**Background**

Town crews clear pavements that road ploughs can't enter. They work before dawn, in packed snow and salted slush, between walls, lamp posts and parked cars. They need a narrow one-seat tracked tractor with a snow blade that can be angled to either side. About 150 a year will be built.

**Goals**

- Clear a path at least 1.4 m wide with the blade fully angled. It must angle at least 25 degrees to either side, without tools.
- Push 10 kN at 10 km/h.
- Turn on a centre-line radius of 2 m or less while both tracks keep pushing.
- Cross 150 mm kerbs. With the blade raised from the seat, the underside and every point of the blade, at any angle, must clear them.
- Strike a paving slab that stands 25 mm proud, at 10 km/h, without damage or a dead stop. The blade must be ready again without the driver leaving the seat.
- Work four hours on one filling of petrol.
- Stay parked on a slope of 1 in 10 with nobody aboard.

**Constraints**

- Width over tracks and body: 1.4 m at most. Width over everything with the blade fully angled: 1.8 m at most.
- Height over everything: 2.1 m at most, for depot doors.
- Mass ready to work, without the driver: 1,800 kg at most.
- Mean ground pressure with a 100 kg driver: 25 kPa at most, because cellars and service ducts lie under the paving.
- The driver sits in a closed cab, parted from engine and fuel. The windscreen must stay clear at -15 °C.

---

**Fitting two tracks inside 1.4 m**

Width and ground pressure pull against each other, so I start there. I expect about 1,590 kg ready to work, an estimate until the first one is weighed. With the driver that is 1,690 kg, or 16.6 kN. Two wheels a side, 740 mm apart, on belts 320 mm wide over their outer edges would give 16.6 / (2 × 0.74 × 0.32) = 35 kPa, which fails. A third wheel stretches the contact to 1,487 mm and brings it to 17 kPa.

Across the tractor I have a hull 550 mm wide, 12 mm of air each side and cross links 346 mm long: 550 + 2 × (12 + 346) = 1,266 mm. Each track is two endless rubber belts joined by 56 steel links at 101 mm pitch. Pneumatic tyres run on the links' backs, between two rows of steel guards.

The sprocket sits in front and high, with its lowest cleat about 257 mm up. The track therefore meets a kerb on a 26 degree ramp. The sprocket is rubber moulded over 12 mm of fabric plies, which take the drive from 16 bolts into 11 teeth.

The front wheel trails on an arm, and the other two share a rocking beam. One spring pulls arm and beam together: 79 N/mm × 57 mm = 4.5 kN. Separate springs would balance the wheels better but need more pivots. Leaving out the weight of the wheels and tracks themselves, I estimate 4.1, 1.6 and 0.9 kN on the front, middle and rear wheel of a side, so the pressure is far from even.

I size for a 12 kN push, to leave a margin. With the sprocket in front, the upper run pulls 6 kN and the rear wheel feels it twice. That 12 kN acts 174 mm outside the hull's bushes and bends the beam's 50 mm cross shaft to 170 MPa. The shaft is 42CrMo4 and runs right through the hull in a tube, so the thin hull sides don't carry that moment.

**Turning without losing the push**

Declutching one track is simple, but the other must then push 10 kN with about 8.3 kN of weight on it. It would spin. I use a differential with a brake drum for each side instead. Three pairs of 15-tooth pinions link two 45-tooth axle gears, and each pinion carries a 30-tooth planet that meshes with an equal gear on a drum. With a drum held, one axle gains a third of the case's speed and the other loses a third. The tracks run at 4/3 and 2/3, a ratio of 2.0, and both still drive. With the tracks 920 mm apart, the radius is 460 × 3 = 1,380 mm.

The driver pulls one lever to turn and both to brake. For parking, a pawl holds each lever, and a pack of disc springs keeps its band tight.

Crown and pinion reduce 52 to 10. At 10 km/h the sprocket turns at 150 rpm and the propeller shaft at 780, which suits a bought 85 kW petrol engine in a low gear. Half of 12 kN at 177 mm radius puts 1.06 kNm on an axle, about 190 MPa in the 30 mm square that stands for its spline. In a turn the outer track takes more, up to its grip, so the spline must be induction hardened; neither it nor the hardening is in the model yet.

**Driver in the middle**

The differential fills the nose, and the blade already loads the front wheels. The engine therefore goes behind the driver, beyond a steel firewall, with the fuel tank in the tail. The gearbox reaches forward under the seat, and the shaft runs on between the driver's feet.

A side door between the fender deck at 815 mm and the roof at 1,735 mm would be a crawl hole. I hinge the whole cab top at the windscreen's foot, so that it tips 75 degrees forward. Two stays of about 650 N, acting 123 mm from the hinge, give 160 Nm and balance a top of about 30 kg.

**A blade that meets fixed slabs**

The edge is 1,778 mm long. At 30 degrees it sweeps 1,778 × cos 30 = 1,540 mm and covers both tracks. A hand-dropped pin locks it in one of five holes, 15 degrees apart. A hydraulic angling cylinder would save getting out, but it adds a circuit, and the brief only rules out tools. If the full 12 kN lands on one end, the pin carries 12 × 889 / 225 = 47 kN. That is 120 MPa in double shear, but 313 MPa of bearing in the 9.5 mm sector, so the sector is S355.

At 10 km/h the tractor carries 6.5 kJ, which no small spring can absorb. Shear bolts would send the driver outside. I hinge the lower edge 125 mm above the ground instead, so that it folds back 60 degrees and rides over. Two springs preloaded to 1.4 kN, 72 mm behind the hinge, hold 0.20 kNm, so it trips at 1.6 kN on the tip, and at more while the blade's weight bears on that tip, 81 mm ahead of the hinge. An even 10 kN over the 560 mm face puts 0.14 kNm on the edge, and it stays down. Each spring goes from 181 to 104 mm, clear of its 81 mm solid length. Polyurethane rings catch the edge as it returns.

The push frame swings on two pins under the hull. A 38 mm cylinder with a 19 mm rod pulls 8.5 kN at 100 bar, which gives 4.6 kN at the middle of the edge at the top of the lift, before the blade's own weight.

**Making 150 a year**

Most pieces are laser-cut plate in a few stock gauges, bent or rolled and welded in jigs. Spindles and hubs are turned; cross shafts and axles are sawn from bar and ground. Bearing pads are faced and bored after welding, so they carry stock. Drums, housings and the differential case are sand-cast, with draft and machining allowance.

The track is the exception. It needs 16,800 links a year, drop-forged in C45 with 7 degrees of draft and a flat back for the belts. The 33,600 guards come from a progressive die. Wheel halves are spun. Cab and body sides are pressed in soft DC01, because their rounded edges follow curves that a brake can't fold. Engine, gearbox, bevel set, bearings, tyres, belts, glass, hydraulic units and electrics are bought.

**Order of assembly**

The hull is welded, machined and painted first. The cross shafts slide in, and the push frame is pinned under the hull. The differential is lowered into the nose and its pinion bolted on. Suspension, axles, wheels and tracks follow. Then come levers, fuel tank, propeller shaft, engine, radiator and seat. Body, cab, stays and cowl go on next. Arch, cylinder and blade are last, before filling and bleeding.

**What holds and what doesn't yet**

The model that follows doesn't yet have the changes I call for below, and it can't be released without them.

- Cleared path: met, 1,540 mm. Angle: met, 30 degrees each way, by hand.
- Width: met, 1,266 mm over the links and about 1,610 mm over the angled blade. Height: met, 1,857 mm over the beacon.
- Mass: estimated at 1,590 kg, to be weighed. Mean ground pressure: met, 17 kPa on that estimate and 20 kPa at the full 1,800 kg.
- Kerb clearance: met, 202 mm under the frame lugs and 203 mm under the angled blade's trailing corner. Set straight, the blade lifts 360 mm. Climbing the kerb is to be tested.
- Turning: met by the gearing, 1.38 m. Slip on ice is to be tested.
- 10 kN at 10 km/h: this takes 28 kW, which the engine has, but also a grip of 10 / 16.6 = 0.6. Handbooks give tracks about 0.3 on packed snow, or 5 kN, so there I expect a miss. Either the cleats get ice studs that reach 0.6 in a test, or the buyer must say on what surface the 10 kN is wanted; that answer isn't in yet. The whole load path is to be tested.
- Slab strike: to be tested. As it folds, the tip swings 24 mm below the ground line, so the blade must jump up to 49 mm over the slab. The shock on hinge and push frame has to be worked out first. Hard pack low on the blade may trip the edge early, as 3.2 kN spread over the edge is enough; the springs then need more preload.
- Four hours: 58 litres allows 14 litres an hour; to be tested.
- Parking: I estimate 4.4 kN on each band. With friction of 0.1 in oil that holds about 2.5 kN at the tracks, against 1.6 kN needed; to be tested.
- Cab parted from engine and fuel: met, once the firewall's 21 mm grommet is filled round its four thin wires. Closed cab: met but for small gaps at both ends of the cab's hinge, where the seal doesn't reach, and a 40 × 32 mm slot in the right body side, which is open to the weather round the blade's lever. A rubber gaiter on the lever and a rubber flap at each end of the hinge must close them. Clear windscreen at -15 °C: to be tested with the 4 kW heater, which gets no hotter than the engine's water.

I accept some weak spots. Cooling, estimated at 45 kW, covers the full push but not the engine's peak power for long. The raised, angled edge leans. The one-piece brake bands go in with the differential, so relining them is slow work. The long hinge rod needs clear space beside the blade to draw it, and the welded spring cans can't be opened for a new spring. Another point stays open: the narrow cleats can mark bare paving, and the buyer must be asked whether the links need rubber pads.

Two more I can't accept. The bonnet hides the middle of the blade, and with it a child or a fallen walker close ahead, so a camera and a lamp carried above the blade's top edge must show the driver the ground right in front of it, which the blade shades from the headlamps. The cab keeps out weather but is no roll-over frame, so a load-tested frame must stand on the hull behind the seat, with a seat belt. Its mass comes out of the 210 kg still free, and the cab top must be worked out afresh to tip clear of it.

design.py (build123d, millimetres) builds the pieces and their assembly, and ends with product, the parts list, where each made piece names the folder of its shop programs. Part 1 of 5:

FILE: design.py
"""Tracked sidewalk tractor with an angling snow blade. +x is forward, -y its right side, x = 0 the middle wheel."""
from functools import cache
from math import acos, asin, atan, atan2, cos, degrees, dist, hypot, pi, radians, sin, sqrt, tan

from build123d import *


SHIM, SKIN, WHEEL_T, GUARD_T, SHEET, PLATE, LUG, HEAVY, SLAB, THICK = 0.76, 1.52, 2.28, 2.66, 3.04, 4.76, 6.35, 9.53, 12.7, 15.88  # stock gauges
WALL, THIN_WALL = 3, 2  # of round tube
SIDES = (-1, 1)  # right, left

# Tracks and wheels
LINKS, PITCH, SPROCKET_TEETH = 56, 101, 11
LINK_L, LINK_H, LINK_W, LINK_T, LINK_DRAFT = 346, 35, 46, 5, 7
RIDGE_X, RIDGE_TIP, SPUR_X, SPUR_T = -16.5, 4, 14, 7  # the ridge runs beside the bolts, and widens to a pointed spur at each end
BELT_T, BELT_W, BELT_Y, TRACK_BOLTS_Y = 10, 95, 112.5, (88, 140)
GUARD_W, GUARD_H, GUARD_Y = 50, 45, 59
TYRE_R, BEAD_R, RIM_R, RIM_HALF, RIM_T, HUB_D, HUB_HALF = 310, 203, 220, 45, SHEET, 76.2, 65
Y_TRACK, Z_WHEEL, X_FRONT, X_AXLE = 460, TYRE_R + LINK_H + 0.5, 740, 1295
R_WHEEL, R_SPROCKET = TYRE_R - BELT_T / 2, SPROCKET_TEETH * PITCH / (2 * pi)  # to the middle of the belt
Z_AXLE = Z_WHEEL + R_WHEEL - R_SPROCKET
RAMP = 2 * atan((R_WHEEL - R_SPROCKET) / (X_AXLE - X_FRONT))
X_REAR = X_AXLE - (LINKS * PITCH - (pi + RAMP) * R_WHEEL - (pi - RAMP) * R_SPROCKET) / 2  # where the track is taut
SPROCKET_W, PLIES_T, RUBBER_R, SPROCKET_BOLTS, SPROCKET_BOLT_R, FLANGE_R = 60, 12, 152, 16, 112, 130
VALVE_SEAT = Pos(150, 0, RIM_T + 8.5) * Rot(0, 23, 0)  # on the wheel's cone
VALVE_WAY, VALVE_WAY_D = Pos(180, 0, RIM_T), 19  # lets the tube's valve through from the rim

# Hull
X_MID, HULL_HALF, Y_HULL, Y_FENDER, Z_FLOOR, Z_DECK = 210, 1422, 275, 625, 270, 815
Y_INSIDE, Z_INSIDE, Z_UNDER = Y_HULL - PLATE, Z_FLOOR + PLATE, Z_DECK - SHEET
KEEL = [(1180, Z_FLOOR, 12), (HULL_HALF, 535, 12)]
FACE, LIP, DECK_HALF = HULL_HALF + SHEET, 40, 1365
BUMPER = [(FACE, Z_DECK, 45), (FACE, 665, 4), (FACE + LIP, 643, 8), (FACE + LIP, 553, 38)]
Y_LEDGE, Y_FOOT, BODY_FEET_X, X_DECK_BOLT = 235, 252, (-25, 870), -1125
X_BULKHEAD, Z_RING, GASKET = X_AXLE - 215, 650, 1.5
Z_COVER = Z_RING + HEAVY + 0.8 * GASKET + LUG  # the gasket is squeezed by a fifth
COVER_BOLTS = [(x, y) for x in (20, 225, 430) for y in (-250, 0, 250) if (x, y) != (225, 0)]
BEARER, BEARERS_X, Z_BEARER, Y_MOUNT, MOUNT_D, MOUNT_H = (76.2, 12.7), (-720, 160), 312, 205, 75, 30
X_SEAT, Z_SEAT = 270, 620
SEAT_BOLTS = [(x, s * (Y_INSIDE - 15)) for s in SIDES for x in (-150, 150)]
SEAT_SCREWS = [(x, y) for x in (-110, 110) for y in (-130, 130)]
BATTERY, BATTERY_AT = (238, 129, 203), (370, 170, Z_INSIDE)  # JIS B24
STRAP_X = BATTERY[0] / 2 + 32
SHAFT_COVER_X, SHAFT_COVER_R, SHAFT_COVER_SKIRT, COVER_POSTS_X, Z_POST_BOLT = (478, 1040), 60, 50, (625, 885), Z_AXLE - 20
BELL_R, BELL_GAP, Y_HATCH = 175, 6, 212  # where the clutch housing passes the firewall
HATCH_BOLTS = [(s * (Y_HATCH - 15), z) for s in SIDES for z in (500, 780)]
GROMMETS = [(240, z) for z in (520, 560, 600)]  # two heater hoses and the wires
X_RADIATOR, RADIATOR, SLOT_W, SLOT_PITCH = (-908, -858), (-275, 822, 275, 1150), 11, 15
TANK = [(-875, 300, 20), (-875, 800, 20), (-1195, 800, 40), (-1195, 545, 40), (-972, 300, 40)]  # 58 litres
TANK_W, FILLER_AT, NECK_D, NECK_L = 456, (-1040, 130, TANK[1][1] - 4), 50.8, 54
CAP_BORE = NECK_D - 0.6  # the filler cap's rubber grips the neck
OUTLET = Pos(TANK[0][0], 170, 750) * Rot(0, 90, 0)

# Engine bay
X_BLOCK, BLOCK_HALF, ENGINE_FOOT, GEAR_LEVER_AT, GEAR_THROW = (-750, -122), 125, 15, (560, -88, 582), 10
PULLEY_D, DRIVE_BELT, GROOVES, FAN_D, FAN_NOSE = 100, (14, 4), (21, 40), 300, 66  # grooves and fan lie so far behind the block
Z_FAN, PUMP_AT, PUMP_L = (RADIATOR[1] + RADIATOR[3]) / 2, (-178, 740), 120
CRANK_NOSE, FAN_HUB, PUMP = (Pos(X_BLOCK[0], y, z) * Rot(0, -90, 0) for y, z in ((0, Z_AXLE), (0, Z_FAN), PUMP_AT))
PUMP_BOLTS, PUMP_PLATE_BOLTS, FAN_BOLTS = [(-66, 0), (66, 0)], [(-45, 88), (45, 88)], [(-22, 0), (0, -22), (22, 0), (0, 22)]
MANIFOLD, MANIFOLD_BOLTS = Pos(-300, -180, 620) * Rot(180, 0, 0), [(-38, 0), (38, 0)]
X_RADIATOR_BOLT, RADIATOR_STUBS = -812, [(-200, 1115), (200, 850)]
RADIATOR_CAP, HAND_HOLE = (sum(X_RADIATOR) / 2, 100), (90, 58)
OIL_TANK, OIL_TANK_AT = (320, 148, 130), (-450, -208, Z_DECK)  # 5 litres
OIL_TANK_X = [OIL_TANK_AT[0] + s * (OIL_TANK[0] / 2 + 22) for s in SIDES]
OIL_UNIONS = [Pos(s * OIL_TANK[0] / 2, 25, z) * Rot(0, 90 * s, 0) for s, z in zip(SIDES, (35, 65))]  # suction, return

# Suspension
BEAM_H, BEAM_W, Y_BEAM, ARM_L = 127, 50.8, 345, 220
X_TANDEM, X_BOGIE, Y_BOSS, BOSS_D, BOSS_L = -373, X_FRONT + ARM_L, 378, 95.25, 85
SHAFT_D, SHAFT_THREAD, SLEEVE_L, SEAL_W, CROSS_TUBE_D, BUSH_L = 50, 32, 15, 8, 76.2, 70
BIG, SMALL = (50, 80, 20, 1), (38, 63, 17, 3.5)  # taper bearings 32010 and JL69349: bore, outside, width, corner of the bore
STOP_D, BUFFER_D, TANDEM_STOP, BOGIE_STOP = 38.1, 50.8, (160, 101.6), (100, 82.55)  # a stop's distance from its pivot, and its liner
HORNS_X, HORNS_H = (-20, X_BOGIE - 85), (35, 125)  # the tandem's horn is low, so that the spring leaves load on the rear wheel
EYES = [(x, Z_WHEEL + BEAM_H / 2 + h) for x, h in zip(HORNS_X, HORNS_H)]
CAN_D, CAN_L, EYE_L, ROD_D, SPRING_L = 101.6, 330, 56, 19.05, 265
CAN_START, HORN_GAP = dist(*EYES) - EYE_L - LUG - CAN_L, SLAB + 1.2
SHAFT_HOLE = SHAFT_D + 0.3  # for a spindle that is welded in
SLIDE_BOLTS = [(x, z) for x in (-55, 55) for z in (-BEAM_H / 2 - 6.5, BEAM_H / 2 + 12.7)]
X_PUSH, X_TENSION, BLOCK = 91, 112, 25.4  # the faces that the tension screw pushes on and comes out of
SUSPENSION_SPRING = dict(wire=14, outer=88, active_coils=12, free_length=322, fitted_length=SPRING_L, ends="closed")

# Steering differential
MODULE, PRESSURE_ANGLE, BACKLASH = 2.5, 25, 0.2
PINION_TEETH, AXLE_TEETH, PLANET_TEETH = 15, 45, 30
BEVEL_MODULE, CROWN_TEETH, BEVEL_TEETH = 5.5, 52, 10  # a bought matched set
ORBIT = MODULE * (PINION_TEETH + AXLE_TEETH) / 2
PAIR = degrees(asin(MODULE * PINION_TEETH / 2 / ORBIT))  # half the angle between two pinions in mesh
CASE_IN, CASE_OUT, CASE_R, CASE_BOLT_R, CROWN_BOLT_R, JOURNAL, Y_PIN = 50, 70, 135, 82, 122, 22, 104
REGISTER_R, CROWN_BACK, PINION_BUSH, DRUM_BUSH = 105, CASE_IN + 3, 25, (55, 60, 40)
CASE_FILLET, DRUM_CHAMFER = 6, 3  # at the root of the case's hub, and in the drum gear's bore to clear it
DRUM_R, DRUM_IN, DRUM_FLANGE, DRUM_WEB, DRUM_OUT, DRUM_BOLT_R = 135, 98, 128, 141, 153, 48
Y_CASE_BEARING, Y_AXLE_BEARINGS, Y_HOUSING, HOUSING_BOLT_R, SQUARE = 164, (215, 413), 420, 82, 30
OIL_HOLE_D, OIL_HOLE_BACK = 16, 15  # on top, so far behind the inner bearing: it leads the gears' splash in between two bearings
PAD_T, HOUSING_PAD, PINION_PAD = 15, (210, 100), (146, 76)  # faced and bored once the carrier is welded: outside, bore
Y_FLANGE, Y_SHIM, COLLAR_L = Y_TRACK - PLIES_T / 2 - HEAVY, Y_INSIDE + PAD_T + SHIM, 25
X_PINION, PINION_BOSS_L, X_YOKE, PINION_BOLT_R, PINION_SQUARE = 145, 100, 277, 58, 26  # behind the axle
X_GEARBOX, YOKE_R, YOKE_BOLT_R, YOKE_LIP_R, YOKE_T = 480, 45, 37.25, 23.5, 12  # flanges to ISO 7646, size 90

# Steering brakes and pedals
Y_BAND, BAND_W, BAND_GAP, LINING, BAND_LEGS, FORK_L, FORK_GAP = 126, 50, 0.8, 4.5, (125, 47), 45, 13
BAND_R = DRUM_R + BAND_GAP + LINING
BAND_EYES = [(-BAND_LEGS[0] - FORK_L, BAND_R + SHEET / 2), (-BAND_R - SHEET / 2, BAND_LEGS[1] + FORK_L)]  # anchored, pulled
POST_H, CRANK, POST_SPAN, PIVOT_HOLE, SPRING_EYE, CABLE_EYE = 45, 28, 220, 10.3, (48, 45), (20, 52)
TRUNNION_FLAT, TRUNNION_W, PACK_L = 6, 24, 32.5  # a pack of disc springs, preloaded between the rod's nuts, keeps the band tight when the pawl holds it
X_LEVER, X_PEDAL, X_BREATHER = X_AXLE + BAND_EYES[1][0] - CRANK, 840, X_BULKHEAD + 130
LEVER_D, LEVER_PLAY, LEVER = 25.4, 1.2, [(0, 42), (-215, 110, 100), (-390, 380)]
LEVER_ANGLE, PARK, PEDAL_ANGLE = 24, 12, 30  # a new lining bites at 8 degrees; the rest is for the pack and for wear
RATCHET_R, RATCHET_ROOT, RATCHET, PAWL_AT, PAWL_ANGLE = 150, 147, [152 + 1.5 * k for k in range(11)], (-170, 62), 20
RETURN_SPRING = dict(wire=3, outer=22, active_coils=33, free_length=134, fitted_length=173, ends="hooks")

# Body, cab and engine cowl
Y_BODY, EDGE_R, EDGE_W, X_BACK, Z_BELT, Z_ROOF, X_SCREEN, RAKE = 300, 30, 35, -105, 1165, 1735, 890, 55
Y_STRIP, X_SCUTTLE = Y_BODY - EDGE_W, X_SCREEN + 3
CORNER_R, Z_CORNER, SHOULDER_R, EAVES_R, CROWN = 95, 1200, 115, 45, 30  # the cab's rear corners widen from the body's edge radius to CORNER_R
X_RIDGE, RIDGE_R, ROOF_FALL, SCREEN_H = 275, 1000, 15, 495  # the roof falls forward from its ridge, and rounds over into the screen
BODY = [(X_BACK, Z_DECK), (X_BACK, 1262, 60), (1150, 1175, 700), (1600, Z_DECK)]
SIDE_WINDOW = [(170, 1268, 25), (170, 1590, 30), (555, 1545, 70), (748, 1268, 20)]
WINDSCREEN = [(-250, 118, 25), (250, 118, 25), (250, 480, 25), (-250, 480, 25)]
REAR_WINDOW = [(-258, 1470, 30), (258, 1470, 30), (258, 1566, 30), (-258, 1566, 30)]
Z_SEAM, ROOT_GAP = 1515, 0.18  # where roof and back are welded together beside the window
GLASS_T, GLAZING_T, GLAZING_W = 5, 2, 12
SCREEN = Plane((X_SCREEN, 0, Z_BELT), x_dir=(0, 1, 0), z_dir=(sin(radians(RAKE)), 0, cos(radians(RAKE)))).location
BACK = Plane((X_BACK, 0, 0), x_dir=(0, -1, 0), z_dir=(-1, 0, 0)).location
CAB_HINGE, Y_HINGE, CAB_ANGLE = (883, 1205), 215, 75
RAIL, RAIL_X, SEAL_GAP = 25.4, (X_BACK + EDGE_R + 3, 820), LUG  # square tubes along the edges where body and cab meet
Y_RAIL, Z_RAILS = Y_BODY - SKIN - RAIL, (Z_BELT - RAIL / 2, Z_BELT + SEAL_GAP + RAIL / 2)
STAY_ENDS, STUD_L, STAY_W, STAY_SEAT = ((760, 770), (760, Z_RAILS[1])), 15, 16, 170
STAY_L, Y_STAY = dist(*STAY_ENDS), Y_RAIL - STUD_L - STAY_W / 2 - 0.2
STAY_SPRING = dict(wire=4.5, outer=36, active_coils=33, free_length=355, fitted_length=STAY_L - STAY_SEAT - 53, ends="closed")  # two bear the cab
X_LATCH, LATCH_ANGLE, LATCH_GAP, STRIKER_D, X_GRAB = 300, 35, 3.1, 12.7, 520
CAB_RESTS = [(X_LATCH + 80, s * (Y_RAIL + 4)) for s in SIDES]  # the latch draws the cab down on them
HEATER_AT, HEATER_SCREWS, DEFROSTERS = (1130, 940), [(-60, 45), (60, 45), (0, -50)], [(-180, 20), (180, 20)]
COWL_X, COWL_Z, COWL_SLOPE, Y_COWL, COWL_FLANGE = (-918, X_BACK - 8), 1167, 16, 290, 38
COWL = Pos(COWL_X[0], 0, COWL_Z) * Rot(0, -COWL_SLOPE, 0)
DOOR_X, DOOR_SCREWS, X_HOSES = -825, [(-812, 1050), (COWL_X[1] - 19, 1050)], COWL_X[1] - 62
X_LAMP, Y_LAMP, REAR_LAMP, X_FLASHER, X_INLET, INLET_D, WIPER_AT, WIPER_ANGLE = 1245, 190, (45, 180), 132, 1290, 50, (130, 85), 65
VALVE_AT, VALVE_BOLTS, VALVE_LEVER, HOOTER_AT, EARTH_AT = (800, 1082), [(-55, 22), (55, 22), (0, -42)], (-95, -24), (1175, 983), (1080, 1100)

# Push frame, arch and blade. Frame and blade are sized with the edge flat on the ground, and stand raised from there.
FRAME_PIVOT, Y_FRAME, Z_FRAME, FRAME_D, FRAME_HOLE, RAISED, LIFT = (1200, 232), 230, 154, 50.8, 25, 2.4, (-4, 17.6)
POSE = Pos(FRAME_PIVOT[0], 0, FRAME_PIVOT[1]) * Rot(0, -RAISED, 0) * Pos(-FRAME_PIVOT[0], 0, -FRAME_PIVOT[1])
FRAME_BEND, FRAME_TUBE = 150, [(FRAME_PIVOT[0] - 35, 0, 242.5), (1460, 0, Z_FRAME), (1915, 0, Z_FRAME), (2010, 90, Z_FRAME)]  # the right one
X_SWIVEL, ANGLE, SECTOR_R, PIN_R, PIN_LIFT, BLOCK_W = 2084, 30, 295, 225, 80, 76.2
Z_HEAD = Z_FRAME + FRAME_D / 2
Z_SECTOR, Z_TONGUE = Z_HEAD + SLAB, Z_HEAD + SLAB + 11.112
EYE_W = 22  # of the ram's eyes
CLEVIS = EYE_W + 1
RAM_TOP, LIFT_EYE = (1716, 902), (1782, Z_TONGUE + HEAVY + 24)
ARCH_D, ARCH_BEND, ARCH_BOLT, PROP_D, PROP_FOOT, Y_PROP, Z_PROP_BOLT = 34.925, 90, 35, 22.225, 20, 125, 612
X_ARCH, X_PROP = X_MID + FACE + ARCH_D / 2, X_MID + FACE + LIP + PROP_D / 2
ARCH = [Vector(X_ARCH, 440, 690), Vector(X_ARCH, 350, 752), Vector(1722, 0, 992)]
BLADE_L, BLADE_R, BLADE_CENTRE, BLADE_ARC, Z_STIFFENER, STIFFENER_W = 1778, 520, (580, 267), (-13, 32), 448, 50.8
SWIVEL = POSE * Pos(X_SWIVEL, 0, 0)
BLADE = SWIVEL * Rot(0, 0, ANGLE)
RAIL_L, HINGE_ROD_L, HINGE_HOLE = BLADE_L - 4 * LUG - 4, BLADE_L + 36, 20
STRUT_D, STRUTS = 25.4, [((-170, 205), (62, 215)), ((-110, 290), (62, 445))]  # foot and head in plan
TRIP_AT, TRIP_LEAN, TRIP_ANGLE, TRIP_ARM, ARM_DROOP, TRIP_BACK, KNUCKLES_Y = (52, 125), 20, 60, 78, 18, 18, (260, 445)
TRIP = BLADE * Pos(TRIP_AT[0], 0, TRIP_AT[1]) * Rot(0, -TRIP_LEAN, 0)
GUIDE_AT = (TRIP_AT[0] - TRIP_ARM * cos(radians(ARM_DROOP)), TRIP_AT[1] - TRIP_ARM * sin(radians(ARM_DROOP)))
Y_TOWER, TOWER_W, TOWER_AT, X_COVER_BOLT = 540, 118, (-4, 302), 62
CUP_D, CUP_L, SEAT_TUBE_D = 76.2, 60, 22.225  # the guide bolt's head lies in a cup inside the spring, and rises in the tower
GUIDE_PAD = (50, 16, 17)  # catches the edge as it snaps back: outside, height, bore
GUIDE_L = dist(GUIDE_AT, TOWER_AT)
EDGE_TIP, EDGE_BOLT, EDGE_BEVEL, EDGE_BOLTS_Y = 145, 72, 45, range(-820, 821, 205)
TRIP_SPRING = dict(wire=12.5, outer=114, active_coils=4.5, free_length=208, fitted_length=GUIDE_L - SEAT_TUBE_D / 2 - HEAVY, ends="closed")

# ISO fasteners: across flats, head, nut and lock nut heights
# Bolts in tapped holes and weld nuts are set with thread locker, which also seals them
HEX = {8: (13, 5.3, 6.8, 9.2), 10: (16, 6.4, 8.4, 11.4), 12: (18, 7.5, 10.8, 14.4), 16: (24, 10, 14.8, 19.6), 20: (30, 12.5, 18, 24)}
WELD_NUT = {8: (14, 6.5), 12: (19, 10), 16: (24, 13)}  # DIN 929
COARSE = {8: 1.25, 10: 1.5, 12: 1.75, 16: 2, 20: 2.5}
BASE, CUT = (Align.CENTER, Align.CENTER, Align.MIN), Mode.SUBTRACT


# Basic forms. A corner is (x, y) or (x, y, radius); a hole is (x, y, diameter).

def line(corners, close=False):
    radii = [c[2] if len(c) > 2 else 0 for c in corners]
    with BuildLine() as path:
        if any(radii):
            FilletPolyline([c[:2] for c in corners], radius=radii if close else radii[1:-1], close=close)
        else:
            Polyline([c[:2] for c in corners], close=close)
    return Wire(path.edges())


def outline(corners):
    face = Face(line(corners, close=True))
    return face if face.normal_at().Z > 0 else -face


def rectangle(x0, y0, x1, y1, r=0):
    return [(x0, y0, r), (x1, y0, r), (x1, y1, r), (x0, y1, r)]


def mirrored(corners):
    """The corners and their mirror image in x."""
    return [*corners, *((-c[0], *c[1:]) for c in corners[::-1] if c[0])]


def polar(r, angle):
    return r * cos(radians(angle)), r * sin(radians(angle))


def ring(r, count, d, start=0):
    return [(*polar(r, start + 360 * k / count), d) for k in range(count)]


def plate(t, shape, holes=(), windows=()):
    """A flat piece on z = 0; its shape is a list of corners, a face or a diameter."""
    with BuildPart() as part:
        with BuildSketch():
            if isinstance(shape, (int, float)):
                Circle(shape / 2)
            else:
                add(outline(shape) if isinstance(shape, list) else shape)
            for window in windows:
                add(outline(window), mode=CUT)
            for x, y, d in holes:
                with Locations((x, y)):
                    Circle(d / 2, mode=CUT)
        extrude(amount=t)
    return part.part


def wall(t, corners):
    """The section of a sheet that lies on the left of the line."""
    return Face(line(corners).offset_2d(t, side=Side.LEFT))


def folded(t, corners, width):
    """A bent sheet whose section lies in XZ."""
    with BuildPart() as part:
        with BuildSketch(Plane.XZ):
            add(wall(t, corners))
        extrude(amount=width / 2, both=True)
    return part.part


def turned(section):
    """A round piece along z, from its half section (r, z)."""
    with BuildPart() as part:
        with BuildSketch(Plane.XZ):
            add(outline(section) if isinstance(section, list) else section)
        revolve(axis=Axis.Z)
    return part.part


def tube(d, length, bore=0):
    return plate(length, d, [(0, 0, bore)] if bore else [])


def bent(d, bore, points, radius):
    with BuildPart() as part:
        with BuildLine() as path:
            FilletPolyline(points, radius=radius)
        with BuildSketch(Plane(points[0], z_dir=Vector(points[1]) - Vector(points[0]))):
            Circle(d / 2)
            if bore:
                Circle(bore / 2, mode=CUT)
        sweep(path=path.wire())
    return part.part


def drilled(piece, d, places, depth=8):
    """Holes along each place's z axis, to that depth on both sides of it."""
    with BuildPart() as part:
        add(piece)
        with Locations(*places):
            Cylinder(d / 2, 2 * depth, mode=CUT)
    return part.part


def along(start, way):
    return Plane(Vector(start), z_dir=way).location


def outward(s, x, y, z):
    """On side s, with the z axis pointing away from the middle."""
    return Pos(x, s * y, z) * Rot(-90 * s, 0, 0)


def upright(x, y, z, t):
    """A plate of thickness t stands fore and aft, centred on y."""
    return Pos(x, y + t / 2, z) * Rot(90, 0, 0)


def under(depth):
    return Pos(0, 0, -depth) * Rot(180, 0, 0)


def spots(holes):
    return [Pos(h[0], h[1]) for h in holes]


def swung(point, centre, angle):
    """A point in side view, turned anticlockwise about a centre."""
    dx, dz = polar(dist(point, centre), degrees(atan2(point[1] - centre[1], point[0] - centre[0])) + angle)
    return centre[0] + dx, centre[1] + dz


def aimed(start, end, y=0):
    """At start in side view, with the z axis toward end and the y axis across."""
    return Pos(start[0], y, start[1]) * Rot(0, degrees(atan2(end[0] - start[0], end[1] - start[1])), 0)

# Hull

def make_hull_side():
    pivots = [(x + dx, Z_WHEEL, d + 0.3) for x, (arm, _) in ((X_TANDEM, TANDEM_STOP), (X_BOGIE, BOGIE_STOP)) for dx, d in ((0, CROSS_TUBE_D), (arm, STOP_D))]
    holes = [(X_AXLE, Z_AXLE, HOUSING_PAD[0] + 0.3), (*STAY_ENDS[0], ROD_D + 0.3), *pivots]
    return plate(PLATE, mirrored([*KEEL, (HULL_HALF, Z_UNDER, 45 - SHEET)]), [(x - X_MID, z, d) for x, z, d in holes])


STRAP_BOLTS = [Pos(BATTERY_AT) * Pos(s * STRAP_X, 0, 0) for s in SIDES]
DRAIN = Pos(1090, 0, Z_FLOOR) * under(0)  # of oil sump and engine bay
EXHAUST = Pos(800, 180, Z_FLOOR) * under(0)


def floor():
    return drilled(folded(PLATE, [(0, Z_FLOOR), *KEEL, (HULL_HALF, 765)], 2 * Y_INSIDE), 13, [DRAIN])


def make_tail_floor():
    return drilled(floor(), 55, [EXHAUST])


def make_nose_floor():
    return drilled(floor(), 9, [Pos(-X_MID, 0) * at for at in STRAP_BOLTS])


def make_bulkhead():
    return plate(SLAB, rectangle(-Y_INSIDE, Z_INSIDE - Z_AXLE, Y_INSIDE, Z_RING - Z_AXLE), [(0, 0, PINION_PAD[0] - 16)])


def make_pinion_pad():
    return plate(PAD_T, PINION_PAD[0], [(0, 0, PINION_PAD[1]), *ring(PINION_BOLT_R, 4, 10, 45)])


def make_housing_pad():
    return plate(PAD_T, HOUSING_PAD[0], [(0, 0, HOUSING_PAD[1]), *ring(HOUSING_BOLT_R, 6, 10)])


BELL_HOLE = (0, Z_AXLE, 2 * (BELL_R + BELL_GAP))


def make_firewall():  # the power unit is lowered into its slot
    corners = mirrored([(Y_INSIDE, Z_INSIDE), (Y_INSIDE, Z_UNDER), (Y_LEDGE, Z_UNDER), (Y_LEDGE, Z_DECK)])
    holes = [BELL_HOLE, *((*p, 9) for p in HATCH_BOLTS), *((*p, 32) for p in GROMMETS)]
    return plate(SHEET, corners, holes, [rectangle(-BELL_R - BELL_GAP, Z_AXLE, BELL_R + BELL_GAP, Z_BELT)])


def make_hatch():  # shuts that slot and laps the body's back, laid in sealant
    return plate(SKIN, rectangle(-Y_HATCH, Z_AXLE, Y_HATCH, Z_DECK + 20, 4), [BELL_HOLE, *((*p, 9) for p in HATCH_BOLTS)])


COVER_OPENING = rectangle(50, -232, 410, 232, 10)


def make_cover_ring():
    return plate(HEAVY, rectangle(0, -Y_INSIDE, X_MID + HULL_HALF - PLATE - X_BULKHEAD, Y_INSIDE), [(*p, 8) for p in COVER_BOLTS], [COVER_OPENING])


def make_cover_gasket():
    return plate(GASKET, rectangle(0, -266, 450, 266, 10), [(*p, 9) for p in COVER_BOLTS], [COVER_OPENING])


def make_differential_cover():
    rods = [(X_LEVER + CRANK - X_BULKHEAD, s * Y_BAND, 18) for s in SIDES]
    return plate(LUG, rectangle(0, -266, 450, 266, 10), [*((*p, 9) for p in COVER_BOLTS), *rods, (X_BREATHER - X_BULKHEAD, 0, 30)])


COWL_FEET_X = (COWL_X[0] - 28, COWL_X[1] - SKIN - 28)
DECK_BOLTS_X = (X_DECK_BOLT, *COWL_FEET_X, *BODY_FEET_X, X_RADIATOR_BOLT)


def make_fender_deck():
    rear, front, ear = X_MID - DECK_HALF, X_MID + DECK_HALF, BODY_FEET_X[1]
    corners = [(rear, Y_LEDGE), (0, Y_LEDGE), (20, Y_INSIDE), (ear - 45, Y_INSIDE), (ear - 25, Y_LEDGE), (ear + 25, Y_LEDGE), (ear + 45, Y_INSIDE),
               (front, Y_INSIDE), (front, Y_FENDER - SHEET), (rear, Y_FENDER - SHEET)]
    return plate(SHEET, corners, [(x, Y_FOOT, 9) for x in (*DECK_BOLTS_X, *OIL_TANK_X)])


def make_tail_deck():  # the fuel tank hangs from it
    holes = [(*FILLER_AT[:2], NECK_D + 0.3), *((x, s * Y_FOOT, 9) for x in DECK_BOLTS_X[:2] for s in SIDES)]
    return plate(SHEET, rectangle(X_MID - DECK_HALF - 13, -Y_FOOT - 17, COWL_X[0] - 1, Y_FOOT + 17, 5), holes)


def make_fender_skirt():
    return plate(SHEET, mirrored([*BUMPER, (1395, 553, 30), (1315, 750, 4)]))


def make_rear_bumper():
    return folded(SHEET, [(HULL_HALF, 553), *BUMPER[::-1], (DECK_HALF, Z_DECK)], 2 * (Y_FENDER - SHEET))


ARCH_FOOT = ARCH[0] + (ARCH[1] - ARCH[0]).normalized() * ARCH_BOLT
ARCH_BOLTS = [Pos(X_ARCH + ARCH_D / 2, s * ARCH_FOOT.Y, ARCH_FOOT.Z) * Rot(0, 90, 0) for s in SIDES]
PROP_BOLTS = [Pos(X_PROP + PROP_D / 2, s * Y_PROP, Z_PROP_BOLT) * Rot(0, 90, 0) for s in SIDES]
BUMPER_HOLES = [*(at * under(ARCH_D + SHEET) for at in ARCH_BOLTS), *(at * under(PROP_D + SHEET) for at in PROP_BOLTS)]


def make_front_bumper():
    return drilled(make_rear_bumper(), 13, [Pos(-X_MID, 0) * at for at in BUMPER_HOLES])


def make_housing_plate():  # a side of the differential's carrier
    back, front = X_BULKHEAD + SLAB, X_MID + HULL_HALF - PLATE
    corners = [(back, Z_INSIDE, 0), (X_MID + KEEL[0][0] - 3, Z_INSIDE, 12), (front, KEEL[1][1] + 3, 12), (front, Z_RING, 0), (back, Z_RING, 0)]
    return plate(HEAVY, [(x - X_AXLE, z - Z_AXLE, r) for x, z, r in corners], [(0, 0, HOUSING_PAD[0] - 20)])


def make_shaft_cover():
    (x0, x1), r = SHAFT_COVER_X, SHAFT_COVER_R
    cover = Pos((x0 + x1) / 2, 0, Z_AXLE) * Rot(0, 0, 90) * folded(SKIN, mirrored([(r, -SHAFT_COVER_SKIRT), (r, r, 4)]), x1 - x0)
    return drilled(cover, 9, [outward(s, x, r, Z_POST_BOLT) for s in SIDES for x in COVER_POSTS_X])


def make_cover_post():
    return plate(HEAVY, rectangle(-15, Z_INSIDE - Z_POST_BOLT, 15, 15), [(0, 0, 8)])


def make_engine_bearer():
    return plate(BEARER[1], rectangle(-BEARER[0] / 2, -Y_INSIDE, BEARER[0] / 2, Y_INSIDE), [(0, s * Y_MOUNT, 12) for s in SIDES])


def make_frame_lug():
    return plate(HEAVY, mirrored([(55, Z_FLOOR - FRAME_PIVOT[1]), (22, -30, 22)]), [(0, 0, 20.3)])


def make_seat_plate():
    tray = folded(SHEET, mirrored([(-218, 30), (-218, 0, 7)]), 2 * Y_INSIDE - 4).moved(Pos(0, 0, -SHEET))
    return drilled(tray, 9, spots(SEAT_SCREWS + SEAT_BOLTS))


def make_battery_tray():
    tray = Rot(0, 0, 90) * folded(SKIN, mirrored([(-BATTERY[1] / 2 - 2 - SKIN, 20), (-BATTERY[1] / 2 - 2 - SKIN, 0, 2 + SKIN)]), 2 * STRAP_X + 28)
    return drilled(tray, 9, [Pos(s * STRAP_X, 0) for s in SIDES])


def make_battery_strap():
    x = BATTERY[0] / 2 + 2
    strap = folded(SKIN, mirrored([(-STRAP_X - 14, 0), (-x - 8, 0, 3.5), (-x, BATTERY[2], 2)]), 40)
    return drilled(strap, 9, [Pos(s * STRAP_X, 0) for s in SIDES])


# Tracks

def track_line(grow):
    """The belt's middle line in side view, grown outward."""
    with BuildLine() as path:
        sprocket = CenterArc((X_AXLE, Z_AXLE), R_SPROCKET + grow, degrees(RAMP) - 90, 180 - degrees(RAMP))
        rear = CenterArc((X_REAR, Z_WHEEL), R_WHEEL + grow, 90, 180)
        front = CenterArc((X_FRONT, Z_WHEEL), R_WHEEL + grow, -90, degrees(RAMP))
        lines = [Line(a @ 1, b @ 0) for a, b in ((sprocket, rear), (rear, front), (front, sprocket))]
    return [e.edge() for pair in zip((sprocket, rear, front), lines) for e in pair]


LINK_START = 0.3 * PITCH  # of the first link, along the sprocket


@cache
def link_places():
    """One for each cross link, on the belt's middle line, with the z axis pointing inward."""
    places, run = [], LINK_START
    for edge in track_line(0):
        while run < edge.length:
            point, way = edge @ (run / edge.length), edge % (run / edge.length)
            places.append(Pos(point.X, 0, point.Y) * Rot(0, -degrees(atan2(way.Y, way.X)), 0))
            run += PITCH
        run -= edge.length
    return places


def make_belt():
    with BuildPart() as part:
        with BuildSketch(Plane.XZ):
            add(Face(Wire(track_line(BELT_T / 2))))
            add(Face(Wire(track_line(-BELT_T / 2))), mode=CUT)
        extrude(amount=BELT_W / 2, both=True)
    return drilled(part.part, 8.5, [at * Pos(0, y - BELT_Y) for at in link_places() for y in TRACK_BOLTS_Y])


def link_forging():  # straight under the tyre
    lean, half = tan(radians(LINK_DRAFT)), LINK_W / 2
    tip = [(-half, 0), (RIDGE_X - RIDGE_TIP / 2, -LINK_H, 2), (RIDGE_X + RIDGE_TIP / 2, -LINK_H, 2)]
    ridge = [*tip, (tip[2][0] + lean * (LINK_H - LINK_T), -LINK_T, 3), (half - lean * LINK_T, -LINK_T, 2), (half, 0)]
    with BuildPart() as spur:
        with BuildSketch(Plane.XZ):
            add(outline([*tip, (SPUR_X, 0)]))
        extrude(amount=LINK_L / 2, both=True)
        with BuildSketch(Plane.YZ):
            add(outline(mirrored([(LINK_L / 2 - SPUR_T - 2 * lean * LINK_H, -LINK_T, 3), (LINK_L / 2 - SPUR_T - lean * LINK_H, -LINK_H)])))
        extrude(amount=LINK_W, both=True, mode=CUT)
    with BuildPart() as part:
        with BuildSketch(Plane.XZ):
            add(outline(ridge))
        extrude(amount=LINK_L / 2, both=True)
        add(spur.part)
        with BuildSketch():
            add(outline(mirrored([(2 * LINK_W, LINK_L / 2), (2 * LINK_W, -LINK_L / 2)])))
        extrude(amount=-LINK_H - 1, taper=LINK_DRAFT, mode=Mode.INTERSECT)
    return part.part


LINK_HOLES = [Pos(0, s * y) for s in SIDES for y in TRACK_BOLTS_Y]


def make_cross_link():
    return drilled(link_forging(), 8.5, LINK_HOLES)


def make_tyre_guard():
    with BuildPart() as part:
        add(folded(GUARD_T, [(GUARD_Y, GUARD_H), (GUARD_Y, 0, 18 + GUARD_T), (BELT_Y + BELT_W / 2, 0)], GUARD_W), rotation=(0, 0, 90))
        fillet(part.edges().filter_by(Axis.Y).group_by(Axis.Z)[-1], GUARD_W / 2 - 1)
        fillet(part.edges().filter_by(Axis.Z).group_by(Axis.Y)[-1], 6)
        with Locations(*[(0, y) for y in TRACK_BOLTS_Y]):
            Cylinder(4.25, 10, mode=CUT)
    return part.part


SPROCKET_HOLES, PLIES_HOLES = ring(SPROCKET_BOLT_R, SPROCKET_BOLTS, 11), [(0, 0, 180), *ring(SPROCKET_BOLT_R, SPROCKET_BOLTS, 16)]
ROOT_R, PLIES_AT = R_SPROCKET + BELT_T / 2, Pos(0, 0, -PLIES_T / 2)
PLIES = [(*swung((ROOT_R + out, side), (0, 0), 360 * (k + 0.5) / SPROCKET_TEETH), 5) for k in range(SPROCKET_TEETH) for out, side in ((-8, -25), (34, -8), (34, 8), (-8, 25))]


def make_sprocket_plies():  # ten plies of rubbered fabric carry the drive from the bolts' sleeves into the teeth
    return plate(PLIES_T, PLIES, PLIES_HOLES)


def make_sprocket():
    with BuildPart() as part:
        with BuildSketch():
            Circle(ROOT_R)
            with PolarLocations(0, SPROCKET_TEETH, 180 / SPROCKET_TEETH):
                add(outline([(ROOT_R - 15, -32), (ROOT_R + 38, -11, 8), (ROOT_R + 38, 11, 8), (ROOT_R - 15, 32)]))
            Circle(RUBBER_R, mode=CUT)
        extrude(amount=SPROCKET_W / 2, both=True)
        add(PLIES_AT * make_sprocket_plies(), mode=CUT)
    return part.part


SPROCKET_DISC = [(0, 16), (20, 16, 5), (26, 6, 7), (92, 0, 20), (FLANGE_R + 4, 0, 10), (FLANGE_R + 16, 8)]


def make_sprocket_disc():
    return drilled(turned(wall(WHEEL_T, SPROCKET_DISC)), 11, spots(SPROCKET_HOLES))


def make_axle_flange():
    return plate(HEAVY, 2 * FLANGE_R, [(0, 0, SMALL[0] + 0.3), *SPROCKET_HOLES])


# Wheels

WHEEL = [(RIM_R + 4, RIM_HALF + 8), (RIM_R - 9, RIM_HALF, 5), (BEAD_R + 0.8 - RIM_T, RIM_HALF, 7), (BEAD_R - 1 - RIM_T, 24, 5), (184, RIM_T, 5),
         (170, RIM_T, 8), (50, 54, 10), (HUB_D / 2 + 0.1, 54)]
CUP_R, CONE_FACE = SMALL[1] / 2 - 0.015, HUB_HALF - SEAL_W


def make_wheel_half():
    return drilled(drilled(turned(wall(RIM_T, WHEEL)), 20, [VALVE_SEAT]), VALVE_WAY_D, [VALVE_WAY], 25)


THREAD_Z = (CONE_FACE - 1.5, 91)  # M20


def seated(outer, ends, bore, seat, depth, stock=0):
    """The half section of a tube with a bearing seat in each end."""
    end = [(bore / 2, depth), (seat / 2 - stock, depth), (seat / 2 - stock, 1 + 2 * stock), (seat / 2 + 0.5, 0), (outer / 2 - 1, 0), (outer / 2, 1)]
    return [*((r, ends[0] + z) for r, z in end), *((r, ends[1] - z) for r, z in end[::-1])]


HUB = dict(outer=HUB_D, ends=(-HUB_HALF, HUB_HALF), bore=56, seat=2 * CUP_R, depth=SEAL_W + SMALL[2])


def make_hub():
    return turned(seated(**HUB))


def spindle(start):
    """From that distance off the tractor's middle; z = 0 is the middle of the wheel."""
    back, (neck, tip), r, seat = start - Y_TRACK, THREAD_Z, SHAFT_D / 2, SMALL[0] / 2 - 0.01
    return [(0, back), (r - 1, back), (r, back + 1), (r, -CONE_FACE), (seat, -CONE_FACE, 2.5), (seat, neck - 1), (seat - 1, neck), (10, neck), (10, tip - 2), (8, tip), (0, tip)]


SPINDLE, REAR_SPINDLE = spindle(Y_BEAM - BEAM_W / 2 - 6), spindle(Y_BEAM + BEAM_W / 2 + 6)


def make_spindle():
    return turned(SPINDLE)


def make_rear_spindle():
    return turned(REAR_SPINDLE)


def make_tyre():
    bead = RIM_HALF - RIM_T
    half = [(BEAD_R - 0.2, bead - 3), (BEAD_R + 3, bead), (RIM_R - 3, bead), (RIM_R + 3, bead + 6), (255, 57, 30), (300, 50, 14), (TYRE_R, 28), (TYRE_R, 16), (TYRE_R - 5, 15), (TYRE_R - 5, 11), (TYRE_R, 10)]
    return turned([*half, *((c[0], -c[1], *c[2:]) for c in half[::-1])])


def make_grease_cap():
    with BuildPart() as part:
        add(turned([(29.5, -6), (31.53, -6), (31.53, 0), (34, 0), (34, 3), (31, 3), (26, 30, 8), (0, 30), (0, 28), (22, 28), (24.5, 24), (29.5, 0)]))
        with BuildSketch(Plane.XY.offset(30)):
            RegularPolygon(14, 6)
        extrude(amount=7)
        with Locations((0, 0, 37)):
            Cylinder(3.5, 7, align=BASE)
    return part.part


def make_valve_protector():
    return turned([(0, -5), (10.2, -5), (10.2, 0), (17, 0), (15, 10, 8), (0, 10)])


# Suspension

def beam(x0, x1, holes):
    """A box tube along x, with its pivot at the origin."""
    with BuildPart() as part:
        with BuildSketch(Plane.YZ.offset(x0)):
            RectangleRounded(BEAM_W, BEAM_H, 2 * PLATE)
            RectangleRounded(BEAM_W - 2 * PLATE, BEAM_H - 2 * PLATE, PLATE, mode=CUT)
        extrude(amount=x1 - x0)
        for x, d in holes:
            with Locations((x, 0, 0)):
                Cylinder(d / 2, BEAM_W, rotation=(90, 0, 0), mode=CUT)
    return part.part


TANDEM = (-480, 50 - X_TANDEM, [(0, BOSS_D + 0.2), (TANDEM_STOP[0], TANDEM_STOP[1] + 0.2), (-X_TANDEM, SHAFT_HOLE)])
BOGIE = (-ARM_L - 50, BOGIE_STOP[0] + 55, [(0, BOSS_D + 0.2), (BOGIE_STOP[0], BOGIE_STOP[1] + 0.2), (-ARM_L, SHAFT_HOLE)])


def make_tandem_beam():
    return beam(*TANDEM)


def make_bogie_arm():
    return beam(*BOGIE)


def make_tandem_liner():
    return tube(TANDEM_STOP[1], BEAM_W, TANDEM_STOP[1] - 2 * WALL)


def make_bogie_liner():
    return tube(BOGIE_STOP[1], BEAM_W, BOGIE_STOP[1] - 2 * WALL)


# A cross shaft lies loose in its tube. Its two bolts clamp retainers, cones, spacers and sleeves against the tube's bushes.
BOSS = dict(outer=BOSS_D, ends=(0, BOSS_L), bore=72, seat=BIG[1] - 0.03, depth=SEAL_W + BIG[2])
Y_SHAFT, Y_BUSH = Y_BOSS - SEAL_W - 4, Y_BOSS - BOSS_L + SEAL_W - SLEEVE_L
RETAINER = [(8.5, -3), (24.5, -3), (24.97, -2.5), (24.97, 0), (29.5, 0), (30, 1), (30, SEAL_W + 6), (8.5, SEAL_W + 6)]
SLEEVE, SHAFT_BUSH = (60, SHAFT_D + 0.05, SLEEVE_L), (CROSS_TUBE_D - 2 * LUG - 0.2, SHAFT_D, BUSH_L)
PIVOT_SPACER = (57.15, BOSS_L - 2 * BOSS["depth"])  # spacers are ground in length to set their bearings


def make_bearing_boss():
    return turned(seated(**BOSS))


def sleeve(outer, bore, length, stock=0):
    r, rim = bore / 2 - stock, outer / 2
    return [(r, 0), (rim - 0.5, 0), (rim, 1), (rim, length - 1), (rim - 0.5, length), (r, length)]


def make_sleeve():
    return turned(sleeve(*SLEEVE))


def make_shaft_bush():
    return turned(sleeve(*SHAFT_BUSH))


def spacer(d, length):
    return tube(d, length, d - 2 * WALL)


def make_pivot_spacer():
    return spacer(*PIVOT_SPACER)


def make_cross_tube():
    return tube(CROSS_TUBE_D, 2 * Y_BUSH - 10, CROSS_TUBE_D - 2 * LUG)


def make_cross_shaft():
    with BuildPart() as part:
        Cylinder(SHAFT_D / 2 - 0.01, 2 * Y_SHAFT)
        with Locations(Pos(0, 0, Y_SHAFT), under(Y_SHAFT)):
            Hole(8, SHAFT_THREAD)
    return part.part


def make_stop_bar():
    return tube(STOP_D, 2 * Y_BEAM + BEAM_W)


def make_retainer():
    return turned(RETAINER)


def horn(h):
    return plate(LUG, mirrored([(55, 0), (17, h + 22, 18)]), [(0, h, 16.3)])


def make_tandem_horn():
    return horn(HORNS_H[0])


def make_spring_horn():
    return horn(HORNS_H[1])


def make_spring_eye():
    return plate(SLAB, [(-22, -22, 20), (EYE_L, -22), (EYE_L, 22), (-22, 22, 20)], [(0, 0, 18)])


CAN_DRAIN = Pos(CAN_D / 2, 0, 10) * Rot(0, 90, 0)  # at its lowest point


def make_spring_can():
    return drilled(tube(CAN_D, CAN_L, CAN_D - 2 * WALL), 10, [CAN_DRAIN])


def make_can_cap():
    return tube(CAN_D, LUG)


def make_can_end():
    return tube(CAN_D, LUG, ROD_D + 0.35)


def make_spring_piston():
    return tube(CAN_D - 2 * WALL - 0.6, HEAVY, ROD_D + 0.25)


def make_spring_rod():
    return tube(ROD_D, CAN_START + SPRING_L + HEAVY + 6 - EYE_L)

def coil(spring):
    return tube(spring["outer"], spring["fitted_length"], spring["outer"] - 2 * spring["wire"])


def make_slide_plate():
    return plate(THICK, rectangle(-75, SLIDE_BOLTS[0][1] - 20, X_PUSH + 6, SLIDE_BOLTS[1][1] + 20, 12), [(0, 0, SHAFT_HOLE), *((*p, 13) for p in SLIDE_BOLTS)])


def make_clamp_plate():
    return plate(THICK, rectangle(-20, SLIDE_BOLTS[0][1] - 20, 20, SLIDE_BOLTS[1][1] + 20, 12), [(0, z, 13) for _, z in SLIDE_BOLTS[:2]])


def make_tension_block():
    return plate(40, rectangle(-BLOCK / 2, -BLOCK / 2, BLOCK / 2, BLOCK / 2), [(0, 0, 12)])


def make_push_block():
    return plate(BEAM_W, rectangle(-BLOCK / 2, -BLOCK / 2, BLOCK / 2, BLOCK / 2))


# Steering differential and axles

def flank(module, teeth, pressure, root, tip, thickness):
    """Points on one involute flank of a tooth that stands on the x axis."""
    pitch, involute = module * teeth / 2, lambda a: tan(a) - a
    base = pitch * cos(radians(pressure))
    start = max(base, root)
    radii = [root] * (root < base) + [start + (tip - start) * (k / 4) ** 1.5 for k in range(5)]
    return [polar(r, degrees(thickness / (2 * pitch) + involute(radians(pressure)) - involute(acos(min(1, base / r))))) for r in radii]


def toothed(blank, teeth, z0, z1):
    """Cuts spur teeth into a blank between two heights."""
    pitch = MODULE * teeth / 2
    side = flank(MODULE, teeth, PRESSURE_ANGLE, pitch - 1.25 * MODULE, pitch + MODULE + 0.7, pi * MODULE / 2 - BACKLASH)
    other = [swung((x, -y), (0, 0), 360 / teeth) for x, y in side]
    with BuildSketch() as gap:
        with BuildLine():
            for points in (side, other):
                Spline(points[-5:])
            Polyline(*side[-5::-1], *other[:-4])
            Line(side[-1], other[-1])
        make_face()
    with BuildPart() as part:
        add(turned(blank))
        with BuildSketch(Plane.XY.offset(z0)):
            with PolarLocations(0, teeth):
                add(gap.sketch)
        extrude(amount=z1 - z0, mode=CUT)
    return part.part


def tip_r(teeth):
    return MODULE * (teeth / 2 + 1)


PINION_FACE, AXLE_FACE, PLANET_FACE = (-16, CASE_IN - 0.5), (19, CASE_IN - 0.5), (CASE_OUT + 0.5, 96)
CROSS_PIN = Pos(0, 0, Y_PIN) * Rot(0, 90, 0)


def pinion_blank(stock=0):
    r, tip, (z0, z1) = JOURNAL / 2 - 0.025 + stock, tip_r(PINION_TEETH), PINION_FACE
    return [(0, -CASE_OUT), (r - 1, -CASE_OUT), (r, 1 - CASE_OUT), (r, z0), (tip, z0), (tip, z1), (r, z1), (r, Y_PIN + 8), (r - 1, Y_PIN + 9), (0, Y_PIN + 9)]


def make_planet_pinion():
    return drilled(toothed(pinion_blank(), PINION_TEETH, *PINION_FACE), 10, [CROSS_PIN], 25)


def planet_blank(stock=0):
    r, tip, (z0, z1) = JOURNAL / 2 - stock, tip_r(PLANET_TEETH), PLANET_FACE
    return [(r, z0), (tip, z0), (tip, z1), (20, z1), (20, Y_PIN + 9), (r, Y_PIN + 9)]


def make_planet():
    return drilled(toothed(planet_blank(), PLANET_TEETH, *PLANET_FACE), 10, [CROSS_PIN], 25)


def axle_gear_blank(stock=0):
    r, tip, (z0, z1) = 27.45 + stock, tip_r(AXLE_TEETH), AXLE_FACE
    return [(SQUARE / 2, 0.2), (27, 0.2), (27, z0), (tip, z0), (tip, z1), (r, z1), (r, CASE_IN + 11), (SQUARE / 2, CASE_IN + 11)]


SQUARE_HOLE = (SQUARE + 0.4, SQUARE + 0.4, 3)


def make_axle_gear():
    with BuildPart() as part:
        add(toothed(axle_gear_blank(), AXLE_TEETH, *AXLE_FACE))
        with BuildSketch():
            RectangleRounded(*SQUARE_HOLE)
        extrude(amount=CASE_OUT, mode=CUT)
    return part.part


def drum_gear_blank(stock=0):
    r, tip, (z0, z1), end = DRUM_BUSH[1] / 2 - stock, tip_r(PLANET_TEETH), PLANET_FACE, Y_CASE_BEARING - 0.5
    mouth = [(r, z0 + DRUM_CHAMFER + stock), (r + DRUM_CHAMFER + stock, z0)]
    return [*mouth, (tip, z0), (tip, z1), (33.5, z1), (33.5, DRUM_FLANGE), (60, DRUM_FLANGE), (60, DRUM_WEB), (34.95, DRUM_WEB), (34.95, end), (r, end)]


def make_drum_gear():
    return drilled(toothed(drum_gear_blank(), PLANET_TEETH, *PLANET_FACE), 10, [Pos(0, 0, DRUM_WEB - 7) * at for at in spots(ring(DRUM_BOLT_R, 6, 0))])


DRUM = [(35, DRUM_WEB), (125, DRUM_WEB), (125, DRUM_IN), (DRUM_R, DRUM_IN), (DRUM_R, DRUM_OUT - 2), (DRUM_R - 2, DRUM_OUT), (35, DRUM_OUT)]
CASE = [(27.5, CASE_IN), (REGISTER_R, CASE_IN), (REGISTER_R, CROWN_BACK), (CASE_R, CROWN_BACK), (CASE_R, CASE_OUT), (27.45, CASE_OUT, CASE_FILLET), (27.45, Y_CASE_BEARING),
        (25.01, Y_CASE_BEARING), (25.01, Y_CASE_BEARING + BIG[2]), (19.5, Y_CASE_BEARING + BIG[2]), (19.5, CASE_IN + 12), (27.5, CASE_IN + 12)]
CASE_HOLES = [*ring(ORBIT, 3, PINION_BUSH, PAIR), *ring(ORBIT, 3, PINION_BUSH, -PAIR), *ring(CASE_BOLT_R, 3, 17, 60), *ring(CROWN_BOLT_R, 6, 11, 30)]
SPIGOT_R, Y_CUP, Y_NECK = HOUSING_PAD[1] / 2 - 0.015, Y_CASE_BEARING + BIG[2], Y_SHIM + 14
Y_SPACER = (Y_AXLE_BEARINGS[0] + SMALL[2], Y_AXLE_BEARINGS[1] - SMALL[2])
HOUSING = [(39.985, Y_CASE_BEARING), (SPIGOT_R, Y_CASE_BEARING), (SPIGOT_R, Y_SHIM), (102, Y_SHIM), (102, Y_NECK), (55, Y_NECK), (43, Y_HOUSING - 35), (43, Y_HOUSING),
           (CUP_R, Y_HOUSING), (CUP_R, Y_SPACER[1]), (27, Y_SPACER[1]), (27, Y_SPACER[0]), (CUP_R, Y_SPACER[0]), (CUP_R, Y_CUP + 4), (36, Y_CUP + 4), (36, Y_CUP), (39.985, Y_CUP)]
AXLE_ENDS, SQUARE_END, Y_COLLAR = (6, Y_FLANGE + HEAVY + 8), CASE_OUT - 4, Y_AXLE_BEARINGS[0] - COLLAR_L
AXLE = [(37.6, AXLE_ENDS[0], Y_COLLAR), (38.01, Y_COLLAR, Y_SPACER[0]), (37.6, *Y_SPACER), (38.04, Y_SPACER[1], AXLE_ENDS[1])]  # each seat is larger than those passed before it
AXLE_SLEEVE, AXLE_COLLAR = (50, 38.1, Y_FLANGE - Y_AXLE_BEARINGS[1]), (50, 37.96, COLLAR_L)  # the sleeve is set in sealant
AXLE_SPACER, PINION_SPACER = (44.45, Y_SPACER[1] - Y_SPACER[0]), (44.45, PINION_BOSS_L - 2 * (SEAL_W + SMALL[2]))


def make_steering_drum():
    return drilled(turned(DRUM), 11, [Pos(0, 0, DRUM_OUT - 6) * at for at in spots(ring(DRUM_BOLT_R, 6, 0))])


def make_case_half():
    with BuildPart() as part:
        add(turned(CASE))
        for x, y, d in CASE_HOLES:
            with Locations((x, y, CASE_OUT)):
                Hole(d / 2, CASE_OUT - CASE_IN)
    return part.part


CASE_SPACER = rectangle(8.75, 0, 19.05, 2 * CASE_IN)


def make_case_spacer():
    return turned(CASE_SPACER)


HOUSING_OIL_HOLE = Pos(0, SPIGOT_R, Y_SPACER[0] + OIL_HOLE_BACK) * Rot(-90, 0, 0)


def make_axle_housing():  # it also carries the differential's bearing
    return drilled(drilled(turned(HOUSING), OIL_HOLE_D, [HOUSING_OIL_HOLE], 30), 11, [Pos(0, 0, Y_SHIM + 7) * at for at in spots(ring(HOUSING_BOLT_R, 6, 0))])


def make_axle():
    with BuildPart() as part:
        for d, start, end in AXLE:
            with Locations((0, 0, start)):
                Cylinder(d / 2, end - start, align=BASE)
        with BuildSketch():
            Circle(SQUARE)
            Rectangle(SQUARE + 0.2, SQUARE + 0.2, mode=CUT)
        extrude(amount=SQUARE_END, mode=CUT)
    return part.part


def make_axle_sleeve():
    return turned(sleeve(*AXLE_SLEEVE))


def make_axle_collar():  # pressed home against cones, spacer and sleeve
    return turned(sleeve(*AXLE_COLLAR))


def make_axle_spacer():
    return spacer(*AXLE_SPACER)


def make_pinion_spacer():
    return spacer(*PINION_SPACER)


X_PAD, X_CONE = X_AXLE - X_BULKHEAD + PAD_T, X_PINION + PINION_BOSS_L - SEAL_W
BOSS_NECK, BOSS_SEAT = X_PAD + SHIM - X_PINION, SEAL_W + SMALL[2]
PINION_BOSS = [(28, BOSS_SEAT), (CUP_R, BOSS_SEAT), (CUP_R, 0), (PINION_PAD[1] / 2 - 0.015, 0), (PINION_PAD[1] / 2 - 0.015, BOSS_NECK), (PINION_PAD[0] / 2, BOSS_NECK),
               (PINION_PAD[0] / 2, PINION_BOSS_L), (CUP_R, PINION_BOSS_L), (CUP_R, PINION_BOSS_L - BOSS_SEAT), (28, PINION_BOSS_L - BOSS_SEAT)]
DRIVE_FLANGE = [(12.5, X_CONE), (24.5, X_CONE), (25, X_CONE + 1), (25, X_CONE + 13), (29, X_CONE + 15), (29, X_YOKE - YOKE_T), (YOKE_R, X_YOKE - YOKE_T), (YOKE_R, X_YOKE),
                (YOKE_LIP_R, X_YOKE), (YOKE_LIP_R, X_YOKE - YOKE_T), (12.5, X_YOKE - YOKE_T)]
FLANGE_SQUARE, YOKE_HOLES = (PINION_SQUARE + 0.1, PINION_SQUARE + 0.1, 1.5), spots(ring(YOKE_BOLT_R, 4, 0, 45))
BOSS_OIL_HOLE = Pos(PINION_PAD[1] / 2, 0, BOSS_SEAT + OIL_HOLE_BACK) * Rot(0, 90, 0)


def make_pinion_boss():
    return drilled(drilled(turned(PINION_BOSS), OIL_HOLE_D, [BOSS_OIL_HOLE], 30), 11, [Pos(0, 0, PINION_BOSS_L - 7) * at for at in spots(ring(PINION_BOLT_R, 4, 0, 45))])

def make_drive_flange():
    with BuildPart() as part:
        add(drilled(turned(DRIVE_FLANGE), 8, [Pos(0, 0, X_YOKE - YOKE_T / 2) * at for at in YOKE_HOLES]))
        with BuildSketch():
            RectangleRounded(*FLANGE_SQUARE)
        extrude(amount=X_YOKE, mode=CUT)
    return part.part
